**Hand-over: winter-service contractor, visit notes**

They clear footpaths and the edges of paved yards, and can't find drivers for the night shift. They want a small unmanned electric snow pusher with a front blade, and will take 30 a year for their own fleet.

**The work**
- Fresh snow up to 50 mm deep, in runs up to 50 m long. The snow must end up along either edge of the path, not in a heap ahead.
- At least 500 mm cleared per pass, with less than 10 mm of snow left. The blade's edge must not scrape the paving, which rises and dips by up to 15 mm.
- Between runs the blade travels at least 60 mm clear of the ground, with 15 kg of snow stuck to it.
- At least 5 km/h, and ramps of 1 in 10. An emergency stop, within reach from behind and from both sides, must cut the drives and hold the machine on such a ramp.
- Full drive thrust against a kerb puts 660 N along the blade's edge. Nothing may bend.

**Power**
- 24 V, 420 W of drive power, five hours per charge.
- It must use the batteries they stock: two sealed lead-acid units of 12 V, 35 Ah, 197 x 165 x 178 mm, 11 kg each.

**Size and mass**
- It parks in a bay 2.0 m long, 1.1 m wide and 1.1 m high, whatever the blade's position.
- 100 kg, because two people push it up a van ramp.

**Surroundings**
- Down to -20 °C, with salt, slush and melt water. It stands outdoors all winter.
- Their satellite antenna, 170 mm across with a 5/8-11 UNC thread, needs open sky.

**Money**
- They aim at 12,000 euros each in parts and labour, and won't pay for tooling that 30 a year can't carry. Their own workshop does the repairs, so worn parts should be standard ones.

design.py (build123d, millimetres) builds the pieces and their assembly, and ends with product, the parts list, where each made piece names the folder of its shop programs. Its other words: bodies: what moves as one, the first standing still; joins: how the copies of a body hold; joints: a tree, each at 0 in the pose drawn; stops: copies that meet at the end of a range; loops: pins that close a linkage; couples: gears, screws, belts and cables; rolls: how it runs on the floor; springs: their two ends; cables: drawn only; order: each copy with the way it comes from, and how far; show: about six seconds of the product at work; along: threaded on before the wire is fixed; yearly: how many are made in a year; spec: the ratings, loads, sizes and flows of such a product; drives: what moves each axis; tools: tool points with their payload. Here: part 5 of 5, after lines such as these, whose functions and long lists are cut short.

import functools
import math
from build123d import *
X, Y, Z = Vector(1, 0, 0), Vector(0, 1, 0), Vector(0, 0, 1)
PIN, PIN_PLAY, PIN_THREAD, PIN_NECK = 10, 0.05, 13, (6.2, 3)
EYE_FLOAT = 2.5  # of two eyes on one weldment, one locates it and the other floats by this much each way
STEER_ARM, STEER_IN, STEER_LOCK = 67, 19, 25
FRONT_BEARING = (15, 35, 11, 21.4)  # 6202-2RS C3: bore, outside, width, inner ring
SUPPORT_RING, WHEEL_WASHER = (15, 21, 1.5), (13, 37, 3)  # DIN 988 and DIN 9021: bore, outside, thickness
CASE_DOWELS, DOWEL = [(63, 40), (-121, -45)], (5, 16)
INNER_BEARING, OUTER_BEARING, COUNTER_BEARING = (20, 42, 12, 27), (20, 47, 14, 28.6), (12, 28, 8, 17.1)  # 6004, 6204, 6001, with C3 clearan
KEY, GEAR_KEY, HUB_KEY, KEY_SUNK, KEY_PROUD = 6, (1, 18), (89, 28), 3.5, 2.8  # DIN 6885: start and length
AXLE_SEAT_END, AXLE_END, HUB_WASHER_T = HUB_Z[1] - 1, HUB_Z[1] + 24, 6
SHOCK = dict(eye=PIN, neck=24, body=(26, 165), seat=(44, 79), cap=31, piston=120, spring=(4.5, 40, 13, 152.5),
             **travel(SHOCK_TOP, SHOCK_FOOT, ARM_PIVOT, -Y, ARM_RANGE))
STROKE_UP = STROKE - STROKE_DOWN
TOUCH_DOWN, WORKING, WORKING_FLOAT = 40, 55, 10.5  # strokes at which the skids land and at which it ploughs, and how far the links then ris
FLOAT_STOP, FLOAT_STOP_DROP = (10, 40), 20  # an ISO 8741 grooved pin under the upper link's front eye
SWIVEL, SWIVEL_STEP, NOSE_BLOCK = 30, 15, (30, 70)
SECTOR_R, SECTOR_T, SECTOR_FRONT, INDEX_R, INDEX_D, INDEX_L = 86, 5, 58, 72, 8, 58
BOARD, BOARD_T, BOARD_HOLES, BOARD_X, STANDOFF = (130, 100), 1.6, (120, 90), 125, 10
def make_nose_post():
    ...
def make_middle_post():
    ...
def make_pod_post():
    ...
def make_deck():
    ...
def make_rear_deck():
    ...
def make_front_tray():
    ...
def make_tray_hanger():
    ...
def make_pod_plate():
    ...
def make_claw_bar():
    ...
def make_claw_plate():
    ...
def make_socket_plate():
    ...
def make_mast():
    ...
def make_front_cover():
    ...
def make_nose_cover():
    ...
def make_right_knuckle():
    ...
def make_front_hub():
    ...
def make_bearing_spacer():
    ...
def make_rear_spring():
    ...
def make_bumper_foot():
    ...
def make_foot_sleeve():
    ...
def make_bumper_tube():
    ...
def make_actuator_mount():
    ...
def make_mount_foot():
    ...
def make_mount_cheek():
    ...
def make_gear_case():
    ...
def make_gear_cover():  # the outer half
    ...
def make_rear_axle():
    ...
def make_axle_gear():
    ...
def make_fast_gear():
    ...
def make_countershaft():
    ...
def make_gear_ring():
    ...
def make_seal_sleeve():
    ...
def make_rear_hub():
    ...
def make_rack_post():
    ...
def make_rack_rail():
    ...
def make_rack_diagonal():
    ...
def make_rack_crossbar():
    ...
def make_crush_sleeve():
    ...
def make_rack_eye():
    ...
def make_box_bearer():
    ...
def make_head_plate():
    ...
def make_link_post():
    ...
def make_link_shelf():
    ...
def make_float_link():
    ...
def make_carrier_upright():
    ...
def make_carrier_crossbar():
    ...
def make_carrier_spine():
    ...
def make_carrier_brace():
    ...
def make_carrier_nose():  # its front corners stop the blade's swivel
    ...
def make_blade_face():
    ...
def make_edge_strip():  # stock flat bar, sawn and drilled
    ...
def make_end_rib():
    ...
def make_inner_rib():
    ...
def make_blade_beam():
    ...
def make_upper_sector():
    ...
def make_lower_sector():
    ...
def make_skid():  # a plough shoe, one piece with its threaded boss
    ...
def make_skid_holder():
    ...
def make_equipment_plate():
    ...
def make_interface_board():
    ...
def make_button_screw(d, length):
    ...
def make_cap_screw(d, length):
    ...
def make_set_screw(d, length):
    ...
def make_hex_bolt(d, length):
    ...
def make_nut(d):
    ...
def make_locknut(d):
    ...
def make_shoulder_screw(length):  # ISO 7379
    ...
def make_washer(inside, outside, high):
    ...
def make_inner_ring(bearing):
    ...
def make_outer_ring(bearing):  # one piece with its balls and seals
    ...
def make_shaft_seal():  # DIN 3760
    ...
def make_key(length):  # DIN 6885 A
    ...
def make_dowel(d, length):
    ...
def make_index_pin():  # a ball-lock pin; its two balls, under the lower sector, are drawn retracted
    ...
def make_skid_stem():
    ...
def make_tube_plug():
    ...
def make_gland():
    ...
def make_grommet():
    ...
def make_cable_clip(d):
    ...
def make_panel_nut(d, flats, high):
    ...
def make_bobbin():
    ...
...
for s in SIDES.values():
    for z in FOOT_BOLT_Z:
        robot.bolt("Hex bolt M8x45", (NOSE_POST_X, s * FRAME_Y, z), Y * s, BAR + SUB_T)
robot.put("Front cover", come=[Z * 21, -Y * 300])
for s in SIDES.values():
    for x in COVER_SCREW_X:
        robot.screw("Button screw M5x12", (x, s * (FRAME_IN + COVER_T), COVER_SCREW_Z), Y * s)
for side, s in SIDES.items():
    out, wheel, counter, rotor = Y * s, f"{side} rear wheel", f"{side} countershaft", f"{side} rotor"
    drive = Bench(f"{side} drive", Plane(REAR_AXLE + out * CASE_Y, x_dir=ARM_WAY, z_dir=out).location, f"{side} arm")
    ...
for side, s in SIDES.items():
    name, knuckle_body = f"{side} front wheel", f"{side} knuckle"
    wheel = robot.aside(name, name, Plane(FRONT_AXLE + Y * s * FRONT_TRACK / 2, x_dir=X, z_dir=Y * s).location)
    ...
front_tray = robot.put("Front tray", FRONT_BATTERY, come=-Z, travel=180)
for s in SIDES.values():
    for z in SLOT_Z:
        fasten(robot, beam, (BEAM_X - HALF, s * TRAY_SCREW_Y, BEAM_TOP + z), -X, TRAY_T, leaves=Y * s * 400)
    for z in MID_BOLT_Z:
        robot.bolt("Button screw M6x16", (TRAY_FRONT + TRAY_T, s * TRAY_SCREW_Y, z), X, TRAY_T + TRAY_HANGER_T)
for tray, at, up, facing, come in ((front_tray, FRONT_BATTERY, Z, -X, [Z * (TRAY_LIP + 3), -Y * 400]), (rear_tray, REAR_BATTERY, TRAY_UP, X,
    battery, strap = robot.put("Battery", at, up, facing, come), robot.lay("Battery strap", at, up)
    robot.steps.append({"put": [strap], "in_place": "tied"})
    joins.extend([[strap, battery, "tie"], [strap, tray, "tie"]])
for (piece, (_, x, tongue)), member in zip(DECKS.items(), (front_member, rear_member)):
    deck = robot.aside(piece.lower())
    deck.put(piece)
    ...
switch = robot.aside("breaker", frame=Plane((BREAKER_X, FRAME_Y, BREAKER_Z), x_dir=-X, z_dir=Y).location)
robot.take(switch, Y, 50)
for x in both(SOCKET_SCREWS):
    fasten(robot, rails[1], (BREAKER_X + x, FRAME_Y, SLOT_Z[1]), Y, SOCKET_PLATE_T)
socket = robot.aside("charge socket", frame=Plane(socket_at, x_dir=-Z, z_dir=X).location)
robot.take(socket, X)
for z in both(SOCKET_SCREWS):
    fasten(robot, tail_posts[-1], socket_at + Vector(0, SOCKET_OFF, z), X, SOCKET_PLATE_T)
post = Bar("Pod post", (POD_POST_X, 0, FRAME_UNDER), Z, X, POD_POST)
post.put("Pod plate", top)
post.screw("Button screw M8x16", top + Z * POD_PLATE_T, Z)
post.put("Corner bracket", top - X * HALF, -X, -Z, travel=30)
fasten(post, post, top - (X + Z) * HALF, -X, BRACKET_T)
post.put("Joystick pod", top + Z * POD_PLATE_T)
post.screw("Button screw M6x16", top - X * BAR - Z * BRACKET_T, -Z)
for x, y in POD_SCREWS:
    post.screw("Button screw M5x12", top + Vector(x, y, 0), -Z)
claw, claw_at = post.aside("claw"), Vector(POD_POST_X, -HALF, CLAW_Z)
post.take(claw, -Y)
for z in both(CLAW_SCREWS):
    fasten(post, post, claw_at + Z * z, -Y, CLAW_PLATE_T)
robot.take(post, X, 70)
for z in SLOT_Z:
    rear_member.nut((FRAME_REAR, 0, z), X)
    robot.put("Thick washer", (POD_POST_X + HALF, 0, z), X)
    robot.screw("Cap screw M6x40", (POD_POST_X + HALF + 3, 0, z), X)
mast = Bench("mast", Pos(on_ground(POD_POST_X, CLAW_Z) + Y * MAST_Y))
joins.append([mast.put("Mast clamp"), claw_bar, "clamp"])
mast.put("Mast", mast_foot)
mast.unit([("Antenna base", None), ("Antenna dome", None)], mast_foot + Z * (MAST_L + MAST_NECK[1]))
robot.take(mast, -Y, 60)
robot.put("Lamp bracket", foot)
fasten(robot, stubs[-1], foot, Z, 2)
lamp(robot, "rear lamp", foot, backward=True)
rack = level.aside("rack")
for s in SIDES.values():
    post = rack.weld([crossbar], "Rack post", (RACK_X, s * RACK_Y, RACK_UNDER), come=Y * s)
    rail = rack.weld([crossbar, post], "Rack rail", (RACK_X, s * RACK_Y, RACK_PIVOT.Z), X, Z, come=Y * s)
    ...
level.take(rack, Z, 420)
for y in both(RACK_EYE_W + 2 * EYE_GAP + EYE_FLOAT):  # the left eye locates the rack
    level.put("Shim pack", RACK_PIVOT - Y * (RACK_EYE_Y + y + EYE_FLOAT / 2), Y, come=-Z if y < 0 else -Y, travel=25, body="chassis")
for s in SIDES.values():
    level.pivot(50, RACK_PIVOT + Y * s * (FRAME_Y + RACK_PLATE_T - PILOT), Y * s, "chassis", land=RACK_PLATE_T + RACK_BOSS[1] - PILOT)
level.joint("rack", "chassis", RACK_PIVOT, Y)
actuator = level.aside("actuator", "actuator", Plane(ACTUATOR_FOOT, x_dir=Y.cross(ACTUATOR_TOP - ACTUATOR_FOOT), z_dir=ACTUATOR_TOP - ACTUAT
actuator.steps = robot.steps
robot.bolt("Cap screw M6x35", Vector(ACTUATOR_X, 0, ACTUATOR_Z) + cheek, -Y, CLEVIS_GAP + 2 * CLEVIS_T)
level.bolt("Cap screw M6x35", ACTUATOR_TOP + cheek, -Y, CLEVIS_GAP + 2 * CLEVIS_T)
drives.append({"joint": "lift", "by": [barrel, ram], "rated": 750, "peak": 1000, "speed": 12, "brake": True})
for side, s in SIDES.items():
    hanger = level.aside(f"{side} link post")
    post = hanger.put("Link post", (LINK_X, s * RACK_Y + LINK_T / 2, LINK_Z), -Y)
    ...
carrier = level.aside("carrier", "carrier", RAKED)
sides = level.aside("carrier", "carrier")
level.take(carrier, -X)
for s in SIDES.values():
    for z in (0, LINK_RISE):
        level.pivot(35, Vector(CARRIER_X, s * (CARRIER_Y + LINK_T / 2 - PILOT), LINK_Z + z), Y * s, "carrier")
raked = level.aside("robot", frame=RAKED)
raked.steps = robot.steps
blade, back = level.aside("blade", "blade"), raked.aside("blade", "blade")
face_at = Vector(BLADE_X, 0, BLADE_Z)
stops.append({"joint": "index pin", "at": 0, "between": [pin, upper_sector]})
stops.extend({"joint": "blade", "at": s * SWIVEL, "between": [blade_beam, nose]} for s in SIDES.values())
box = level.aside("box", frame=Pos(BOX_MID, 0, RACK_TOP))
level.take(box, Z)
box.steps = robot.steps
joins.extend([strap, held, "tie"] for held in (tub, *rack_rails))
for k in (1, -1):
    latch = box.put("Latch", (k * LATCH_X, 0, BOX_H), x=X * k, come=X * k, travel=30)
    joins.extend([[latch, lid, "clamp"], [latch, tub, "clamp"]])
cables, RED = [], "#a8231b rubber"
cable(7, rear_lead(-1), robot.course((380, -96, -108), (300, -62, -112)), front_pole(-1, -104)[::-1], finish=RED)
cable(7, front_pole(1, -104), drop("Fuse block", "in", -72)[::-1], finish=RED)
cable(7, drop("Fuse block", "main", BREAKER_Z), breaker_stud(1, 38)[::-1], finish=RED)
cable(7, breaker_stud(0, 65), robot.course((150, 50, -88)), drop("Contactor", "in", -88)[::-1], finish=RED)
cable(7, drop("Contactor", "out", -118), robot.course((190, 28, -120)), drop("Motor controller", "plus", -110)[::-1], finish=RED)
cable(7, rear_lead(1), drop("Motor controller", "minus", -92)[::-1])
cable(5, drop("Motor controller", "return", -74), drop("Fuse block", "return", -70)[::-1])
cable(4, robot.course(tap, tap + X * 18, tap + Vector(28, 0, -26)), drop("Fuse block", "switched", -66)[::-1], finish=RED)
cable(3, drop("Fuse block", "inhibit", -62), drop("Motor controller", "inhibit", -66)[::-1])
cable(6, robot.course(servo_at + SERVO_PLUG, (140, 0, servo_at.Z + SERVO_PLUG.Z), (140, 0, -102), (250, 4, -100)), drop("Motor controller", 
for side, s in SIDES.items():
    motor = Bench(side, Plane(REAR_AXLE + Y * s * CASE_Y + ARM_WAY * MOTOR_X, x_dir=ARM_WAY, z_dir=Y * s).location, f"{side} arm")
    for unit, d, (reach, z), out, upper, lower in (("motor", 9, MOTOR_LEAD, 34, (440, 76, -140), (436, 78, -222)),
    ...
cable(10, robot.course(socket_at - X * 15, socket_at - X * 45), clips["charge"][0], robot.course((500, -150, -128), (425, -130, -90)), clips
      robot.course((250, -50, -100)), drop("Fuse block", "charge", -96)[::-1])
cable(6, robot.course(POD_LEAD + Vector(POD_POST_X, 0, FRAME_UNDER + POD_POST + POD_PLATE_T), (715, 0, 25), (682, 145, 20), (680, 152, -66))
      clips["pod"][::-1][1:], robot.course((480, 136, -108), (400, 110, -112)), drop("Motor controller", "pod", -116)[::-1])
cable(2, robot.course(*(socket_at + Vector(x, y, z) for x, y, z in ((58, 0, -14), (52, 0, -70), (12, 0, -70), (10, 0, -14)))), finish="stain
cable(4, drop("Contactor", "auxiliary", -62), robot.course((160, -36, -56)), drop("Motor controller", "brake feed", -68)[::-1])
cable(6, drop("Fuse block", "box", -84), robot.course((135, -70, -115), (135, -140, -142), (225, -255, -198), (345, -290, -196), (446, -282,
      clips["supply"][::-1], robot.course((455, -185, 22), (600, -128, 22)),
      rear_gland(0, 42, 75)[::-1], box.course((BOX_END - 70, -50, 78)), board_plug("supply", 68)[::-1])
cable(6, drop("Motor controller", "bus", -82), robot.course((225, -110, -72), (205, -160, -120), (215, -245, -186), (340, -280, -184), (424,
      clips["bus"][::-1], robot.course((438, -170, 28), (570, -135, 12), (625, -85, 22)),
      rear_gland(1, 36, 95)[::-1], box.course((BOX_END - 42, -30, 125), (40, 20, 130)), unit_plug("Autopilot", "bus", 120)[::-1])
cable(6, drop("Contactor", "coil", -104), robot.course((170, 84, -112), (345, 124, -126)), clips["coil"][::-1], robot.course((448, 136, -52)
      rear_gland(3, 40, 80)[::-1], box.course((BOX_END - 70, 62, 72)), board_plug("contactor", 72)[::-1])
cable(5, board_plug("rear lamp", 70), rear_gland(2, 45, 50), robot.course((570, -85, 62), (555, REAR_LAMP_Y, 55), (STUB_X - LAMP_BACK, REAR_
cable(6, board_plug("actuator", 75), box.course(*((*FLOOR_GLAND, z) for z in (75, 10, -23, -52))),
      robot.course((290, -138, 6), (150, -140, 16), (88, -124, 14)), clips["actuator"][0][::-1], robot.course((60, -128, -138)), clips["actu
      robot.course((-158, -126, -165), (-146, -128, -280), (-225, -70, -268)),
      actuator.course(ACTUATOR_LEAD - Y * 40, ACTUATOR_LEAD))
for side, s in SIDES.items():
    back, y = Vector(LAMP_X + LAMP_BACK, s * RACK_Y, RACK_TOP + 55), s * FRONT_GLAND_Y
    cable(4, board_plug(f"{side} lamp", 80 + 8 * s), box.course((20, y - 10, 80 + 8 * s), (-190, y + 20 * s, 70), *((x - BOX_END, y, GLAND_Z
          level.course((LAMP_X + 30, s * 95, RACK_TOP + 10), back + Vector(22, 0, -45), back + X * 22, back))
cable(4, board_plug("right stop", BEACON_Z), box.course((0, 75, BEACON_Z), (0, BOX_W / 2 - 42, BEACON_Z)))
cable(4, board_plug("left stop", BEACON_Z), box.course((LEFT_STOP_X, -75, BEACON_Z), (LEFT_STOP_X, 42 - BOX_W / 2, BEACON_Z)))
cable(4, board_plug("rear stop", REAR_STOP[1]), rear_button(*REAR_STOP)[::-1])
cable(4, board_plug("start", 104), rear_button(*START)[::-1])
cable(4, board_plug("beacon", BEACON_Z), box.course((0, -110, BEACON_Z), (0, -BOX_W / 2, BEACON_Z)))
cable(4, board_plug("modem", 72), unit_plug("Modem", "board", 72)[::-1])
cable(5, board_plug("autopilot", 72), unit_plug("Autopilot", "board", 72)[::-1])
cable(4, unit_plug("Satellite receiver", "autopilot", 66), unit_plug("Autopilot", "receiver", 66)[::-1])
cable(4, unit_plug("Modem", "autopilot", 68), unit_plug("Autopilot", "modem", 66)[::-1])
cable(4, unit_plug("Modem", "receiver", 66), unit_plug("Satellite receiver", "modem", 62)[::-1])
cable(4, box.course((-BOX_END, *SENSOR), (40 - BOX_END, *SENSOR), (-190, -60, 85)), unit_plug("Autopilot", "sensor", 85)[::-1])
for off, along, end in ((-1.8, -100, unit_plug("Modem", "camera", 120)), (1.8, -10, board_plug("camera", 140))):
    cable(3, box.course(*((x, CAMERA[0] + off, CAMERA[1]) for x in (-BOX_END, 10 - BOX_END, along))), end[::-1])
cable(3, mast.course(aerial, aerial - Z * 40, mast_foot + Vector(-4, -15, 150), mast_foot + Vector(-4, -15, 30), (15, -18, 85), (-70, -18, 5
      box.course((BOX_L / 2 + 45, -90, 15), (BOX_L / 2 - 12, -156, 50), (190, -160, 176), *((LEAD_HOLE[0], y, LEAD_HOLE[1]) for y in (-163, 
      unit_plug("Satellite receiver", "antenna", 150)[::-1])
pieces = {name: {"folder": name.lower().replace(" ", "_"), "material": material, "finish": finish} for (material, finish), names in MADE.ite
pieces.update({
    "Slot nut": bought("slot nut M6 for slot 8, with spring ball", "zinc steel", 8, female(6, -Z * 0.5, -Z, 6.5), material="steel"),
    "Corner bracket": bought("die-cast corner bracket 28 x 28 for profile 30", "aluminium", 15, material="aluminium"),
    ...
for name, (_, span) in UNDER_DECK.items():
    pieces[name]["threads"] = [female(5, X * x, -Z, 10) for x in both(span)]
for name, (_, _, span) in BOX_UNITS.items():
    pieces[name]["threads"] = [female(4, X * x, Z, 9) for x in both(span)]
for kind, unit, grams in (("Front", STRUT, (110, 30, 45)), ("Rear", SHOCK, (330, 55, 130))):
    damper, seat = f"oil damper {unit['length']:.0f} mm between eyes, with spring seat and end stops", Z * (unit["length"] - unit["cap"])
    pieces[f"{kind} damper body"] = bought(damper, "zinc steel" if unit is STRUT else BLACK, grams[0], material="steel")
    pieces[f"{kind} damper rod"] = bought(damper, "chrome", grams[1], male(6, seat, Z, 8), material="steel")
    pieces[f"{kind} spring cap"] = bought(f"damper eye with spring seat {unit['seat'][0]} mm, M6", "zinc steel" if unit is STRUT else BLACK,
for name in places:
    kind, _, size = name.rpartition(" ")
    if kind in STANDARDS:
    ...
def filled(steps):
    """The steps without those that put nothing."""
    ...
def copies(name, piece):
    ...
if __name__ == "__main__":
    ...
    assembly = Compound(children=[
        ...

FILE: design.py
        *copies("Shoulder screw 10x35", make_shoulder_screw(35)),  # Shoulder screw 10x35
        *copies("Right knuckle", make_right_knuckle()),  # Right knuckle
        *copies("Middle post", make_middle_post()),  # Middle post
        *copies("Nose post", make_nose_post()),  # Nose post
        *copies("Hex bolt M8x45", make_hex_bolt(8, 45)),  # Hex bolt M8x45
        *copies("Tray hanger", make_tray_hanger()),  # Tray hanger
        *copies("Hex bolt M8x50", make_hex_bolt(8, 50)),  # Hex bolt M8x50
        *copies("Cable clip 10", make_cable_clip(10)),  # Cable clip 10
        *copies("Cable clip 6", make_cable_clip(6)),  # Cable clip 6
        *copies("Cable clip 7", make_cable_clip(7)),  # Cable clip 7
        *copies("Actuator mount", make_actuator_mount()),  # Actuator mount
        *copies("Mount foot", make_mount_foot()),  # Mount foot
        *copies("Bumper tube", make_bumper_tube()),  # Bumper tube
        *copies("Bumper foot", make_bumper_foot()),  # Bumper foot
        *copies("Foot sleeve", make_foot_sleeve()),  # Foot sleeve
        *copies("Mount cheek", make_mount_cheek()),  # Mount cheek
        *copies("Nose cover", make_nose_cover()),  # Nose cover
        *copies("Front cover", make_front_cover()),  # Front cover
        *copies("Button screw M5x12", make_button_screw(5, 12)),  # Button screw M5x12
        *copies("Gear case", make_gear_case()),  # Gear case
        *copies("Dowel", make_dowel(*DOWEL)),  # Dowel
        *copies("Motor stator", make_motor_stator()),  # Motor stator
        *copies("Motor rotor", make_motor_rotor()),  # Motor rotor
        *copies("Brake body", make_brake_body()),  # Brake body
        *copies("Brake disc", make_brake_disc()),  # Brake disc
        *copies("Cap screw M4x35", make_cap_screw(4, 35)),  # Cap screw M4x35
        *copies("Encoder magnet", make_encoder_magnet()),  # Encoder magnet
        *copies("Set screw M3x6", make_set_screw(3, 6)),  # Set screw M3x6
        *copies("Encoder body", make_encoder_body()),  # Encoder body
        *copies("Cap screw M3x20", make_cap_screw(3, 20)),  # Cap screw M3x20
        *copies("Cap screw M5x16", make_cap_screw(5, 16)),  # Cap screw M5x16
        *copies("Countershaft", make_countershaft()),  # Countershaft
        *copies("Fast gear", make_fast_gear()),  # Fast gear
        *copies("Outer ring 6001", make_outer_ring(COUNTER_BEARING)),  # Outer ring 6001
        *copies("Inner ring 6001", make_inner_ring(COUNTER_BEARING)),  # Inner ring 6001
        *copies("Rear axle", make_rear_axle()),  # Rear axle
        *copies("Outer ring 6004", make_outer_ring(INNER_BEARING)),  # Outer ring 6004
        *copies("Inner ring 6004", make_inner_ring(INNER_BEARING)),  # Inner ring 6004
        *copies("Axle gear", make_axle_gear()),  # Axle gear
        *copies("Gear ring", make_gear_ring()),  # Gear ring
        *copies("Outer ring 6204", make_outer_ring(OUTER_BEARING)),  # Outer ring 6204
        *copies("Inner ring 6204", make_inner_ring(OUTER_BEARING)),  # Inner ring 6204
        *copies("Gear cover", make_gear_cover()),  # Gear cover
        *copies("Shaft seal", make_shaft_seal()),  # Shaft seal
        *copies("Cap screw M5x35", make_cap_screw(5, 35)),  # Cap screw M5x35
        *copies("Seal sleeve", make_seal_sleeve()),  # Seal sleeve
        *copies("Hub key", make_key(HUB_KEY[1])),  # Hub key
        *copies("Rear hub", make_rear_hub()),  # Rear hub
        *copies("Hub washer", make_washer(13, 30, HUB_WASHER_T)),  # Hub washer
        *copies("Locknut M12", make_locknut(12)),  # Locknut M12
        *copies("Shoulder screw 10x80", make_shoulder_screw(80)),  # Shoulder screw 10x80
        *copies("Rear damper body", make_damper_body(SHOCK)),  # Rear damper body
        *copies("Rear damper rod", make_damper_rod(SHOCK)),  # Rear damper rod
        *copies("Rear spring", make_rear_spring()),  # Rear spring
        *copies("Rear spring cap", make_spring_cap(SHOCK, shroud=75)),  # Rear spring cap
        *copies("Shoulder screw 10x16", make_shoulder_screw(16)),  # Shoulder screw 10x16
        *copies("Shoulder screw 10x20", make_shoulder_screw(20)),  # Shoulder screw 10x20
        *copies("Rear rim inner", make_rear_rim_inner()),  # Rear rim inner
        *copies("Rear tyre", make_rear_tyre()),  # Rear tyre
        *copies("Rear rim outer", make_rear_rim_outer()),  # Rear rim outer
        *copies("Hex bolt M8x16", make_hex_bolt(8, 16)),  # Hex bolt M8x16
        *copies("Cap screw M10x16", make_cap_screw(10, 16)),  # Cap screw M10x16
        *copies("Front hub", make_front_hub()),  # Front hub
        *copies("Outer ring 6202", make_outer_ring(FRONT_BEARING)),  # Outer ring 6202
        *copies("Inner ring 6202", make_inner_ring(FRONT_BEARING)),  # Inner ring 6202
        *copies("Bearing spacer", make_bearing_spacer()),  # Bearing spacer
        *copies("Front rim inner", make_front_rim_inner()),  # Front rim inner
        *copies("Front tyre", make_front_tyre()),  # Front tyre
        *copies("Front rim outer", make_front_rim_outer()),  # Front rim outer
        *copies("Support ring", make_washer(*SUPPORT_RING)),  # Support ring
        *copies("Wheel washer", make_washer(*WHEEL_WASHER)),  # Wheel washer
        *copies("Front tray", make_front_tray()),  # Front tray
        *copies("Button screw M6x16", make_button_screw(6, 16)),  # Button screw M6x16
        *copies("Battery", make_battery()),  # Battery
        *copies("Battery strap", make_battery_strap()),  # Battery strap
        *copies("Deck", make_deck()),  # Deck
        *copies("Contactor", make_contactor()),  # Contactor
        *copies("Button screw M5x10", make_button_screw(5, 10)),  # Button screw M5x10
        *copies("Fuse block", make_fuse_block()),  # Fuse block
        *copies("Rear deck", make_rear_deck()),  # Rear deck
        *copies("Motor controller", make_motor_controller()),  # Motor controller
        *copies("Socket plate", make_socket_plate()),  # Socket plate
        *copies("Breaker", make_breaker()),  # Breaker
        *copies("Socket nut", make_panel_nut(20, 26, 6)),  # Socket nut
        *copies("Charge socket", make_charge_socket()),  # Charge socket
        *copies("Pod post", make_pod_post()),  # Pod post
        *copies("Pod plate", make_pod_plate()),  # Pod plate
        *copies("Joystick pod", make_joystick_pod()),  # Joystick pod
        *copies("Claw plate", make_claw_plate()),  # Claw plate
        *copies("Claw bar", make_claw_bar()),  # Claw bar
        *copies("Tube plug", make_tube_plug()),  # Tube plug
        *copies("Thick washer", make_washer(6.4, 17, 3)),  # Thick washer
        *copies("Cap screw M6x40", make_cap_screw(6, 40)),  # Cap screw M6x40
        *copies("Mast clamp", make_mast_clamp()),  # Mast clamp
        *copies("Mast", make_mast()),  # Mast
        *copies("Antenna base", make_antenna_base()),  # Antenna base
        *copies("Antenna dome", make_antenna_dome()),  # Antenna dome
        *copies("Lamp bracket", make_lamp_bracket()),  # Lamp bracket
        *copies("Lamp housing", make_lamp_housing()),  # Lamp housing
        *copies("Lamp reflector", make_lamp_reflector()),  # Lamp reflector
        *copies("Lamp lens", make_lamp_lens()),  # Lamp lens
        *copies("Cap screw M6x35", make_cap_screw(6, 35)),  # Cap screw M6x35
        *copies("Rack crossbar", make_rack_crossbar()),  # Rack crossbar
        *copies("Rack post", make_rack_post()),  # Rack post
        *copies("Rack rail", make_rack_rail()),  # Rack rail
        *copies("Rack diagonal", make_rack_diagonal()),  # Rack diagonal
        *copies("Rack eye", make_rack_eye()),  # Rack eye
        *copies("Crush sleeve", make_crush_sleeve()),  # Crush sleeve
        *copies("Box bearer", make_box_bearer()),  # Box bearer
        *copies("Head plate", make_head_plate()),  # Head plate
        *copies("Hex bolt M6x35", make_hex_bolt(6, 35)),  # Hex bolt M6x35
        *copies("Actuator clevis", make_actuator_clevis()),  # Actuator clevis
        *copies("Hex bolt M6x16", make_hex_bolt(6, 16)),  # Hex bolt M6x16
        *copies("Button screw M6x30", make_button_screw(6, 30)),  # Button screw M6x30
        *copies("Shim pack", make_washer(PIN, 16, EYE_FLOAT)),  # Shim pack
        *copies("Shoulder screw 10x50", make_shoulder_screw(50)),  # Shoulder screw 10x50
        *copies("Actuator body", make_actuator_body()),  # Actuator body
        *copies("Actuator collar", make_actuator_collar()),  # Actuator collar
        *copies("Actuator rod", make_actuator_rod()),  # Actuator rod
        *copies("Link post", make_link_post()),  # Link post
        *copies("Link shelf", make_link_shelf()),  # Link shelf
        *copies("Hex bolt M6x50", make_hex_bolt(6, 50)),  # Hex bolt M6x50
        *copies("Float link", make_float_link()),  # Float link
        *copies("Carrier crossbar", make_carrier_crossbar()),  # Carrier crossbar
        *copies("Carrier spine", make_carrier_spine()),  # Carrier spine
        *copies("Carrier nose", make_carrier_nose()),  # Carrier nose
        *copies("Carrier upright", make_carrier_upright()),  # Carrier upright
        *copies("Carrier brace", make_carrier_brace()),  # Carrier brace
        *copies("Float stop", make_dowel(*FLOAT_STOP)),  # Float stop
        *copies("Blade face", make_blade_face()),  # Blade face
        *copies("Edge strip", make_edge_strip()),  # Edge strip
        *copies("Inner rib", make_inner_rib()),  # Inner rib
        *copies("Blade beam", make_blade_beam()),  # Blade beam
        *copies("End rib", make_end_rib()),  # End rib
        *copies("Skid holder", make_skid_holder()),  # Skid holder
        *copies("Upper sector", make_upper_sector()),  # Upper sector
        *copies("Lower sector", make_lower_sector()),  # Lower sector
        *copies("Skid", make_skid()),  # Skid
        *copies("Skid stem", make_skid_stem()),  # Skid stem
        *copies("Nut M12", make_nut(12)),  # Nut M12
        *copies("Shoulder screw 10x45", make_shoulder_screw(45)),  # Shoulder screw 10x45
        *copies("Index pin", make_index_pin()),  # Index pin
        *copies("Box", make_box()),  # Box
        *copies("Beacon base", make_beacon_base()),  # Beacon base
        *copies("Beacon lens", make_beacon_lens()),  # Beacon lens
        *copies("Button screw M4x10", make_button_screw(4, 10)),  # Button screw M4x10
        *copies("Camera", make_camera()),  # Camera
        *copies("Button screw M4x12", make_button_screw(4, 12)),  # Button screw M4x12
        *copies("Locknut M4", make_locknut(4)),  # Locknut M4
        *copies("Obstacle sensor", make_obstacle_sensor()),  # Obstacle sensor
        *copies("Gland", make_gland()),  # Gland
        *copies("Gland nut", make_panel_nut(12, 17, 5)),  # Gland nut
        *copies("Grommet", make_grommet()),  # Grommet
        *copies("Bobbin", make_bobbin()),  # Bobbin
        *copies("Equipment plate", make_equipment_plate()),  # Equipment plate
        *copies("Standoff", make_washer(3, 4.2, STANDOFF)),  # Standoff
        *copies("Interface board", make_interface_board()),  # Interface board
        *copies("Cap screw M3x6", make_cap_screw(3, 6)),  # Cap screw M3x6
        *copies("Autopilot", make_autopilot()),  # Autopilot
        *copies("Button screw M4x8", make_button_screw(4, 8)),  # Button screw M4x8
        *copies("Satellite receiver", make_satellite_receiver()),  # Satellite receiver
        *copies("Modem", make_modem()),  # Modem
        *copies("Stop button", make_stop_button()),  # Stop button
        *copies("Button nut", make_panel_nut(22, 28, 6)),  # Button nut
        *copies("Start button", make_start_button()),  # Start button
        *copies("Box strap", make_box_strap()),  # Box strap
        *copies("Lid seal", make_lid_seal()),  # Lid seal
        *copies("Lid", make_lid()),  # Lid
        *copies("Latch", make_latch()),  # Latch
    ])

product = {
    "name": "Unmanned electric snow pusher",
    "yearly": 30,
    "pieces": pieces,
    "bodies": bodies,
    "joins": joins,
    "joints": joints,
    "stops": stops,
    "loops": loops,
    "couples": couples,
    "springs": springs,
    "drives": drives,
    "tools": [{"on": "Blade face-1", "at": face_at, "payload_kg": 15}],  # snow that clings to the blade
    "rolls": {"along": -X, "wheels": wheels},
    "cables": cables,
    "order": filled(robot.steps),
    "show": [
        {"move": {"lift": -TOUCH_DOWN}, "seconds": 0.7},
        {"move": {"lift": -WORKING, "float": WORKING_FLOAT}, "seconds": 0.5},
        {"move": {"roll": 900}, "seconds": 1.8, "steady": True},
        {"move": {"lift": -TOUCH_DOWN, "float": 0}, "seconds": 0.4},
        {"move": {"lift": STROKE_UP}, "seconds": 0.9},
        {"move": {"roll": 0}, "seconds": 1.2},
        {"move": {"lift": 0}, "seconds": 0.4},
        {"move": {"index pin": INDEX_L + 2}, "seconds": 0.3},
        {"move": {"blade": SWIVEL, "steering": STEER_LOCK - 5, "left wishbone": -0.2, "right wishbone": 1.2}, "seconds": 0.6},
        {"move": {"index pin": 0}, "seconds": 0.3},
    ],
    "spec": {"grams": 100000, "volts": 24, "watts": 420, "run_hours": 5,
             "loads": [{"on": "Edge strip-1", "newtons": 660, "way": X}]},  # both wheels at their peak torque
}
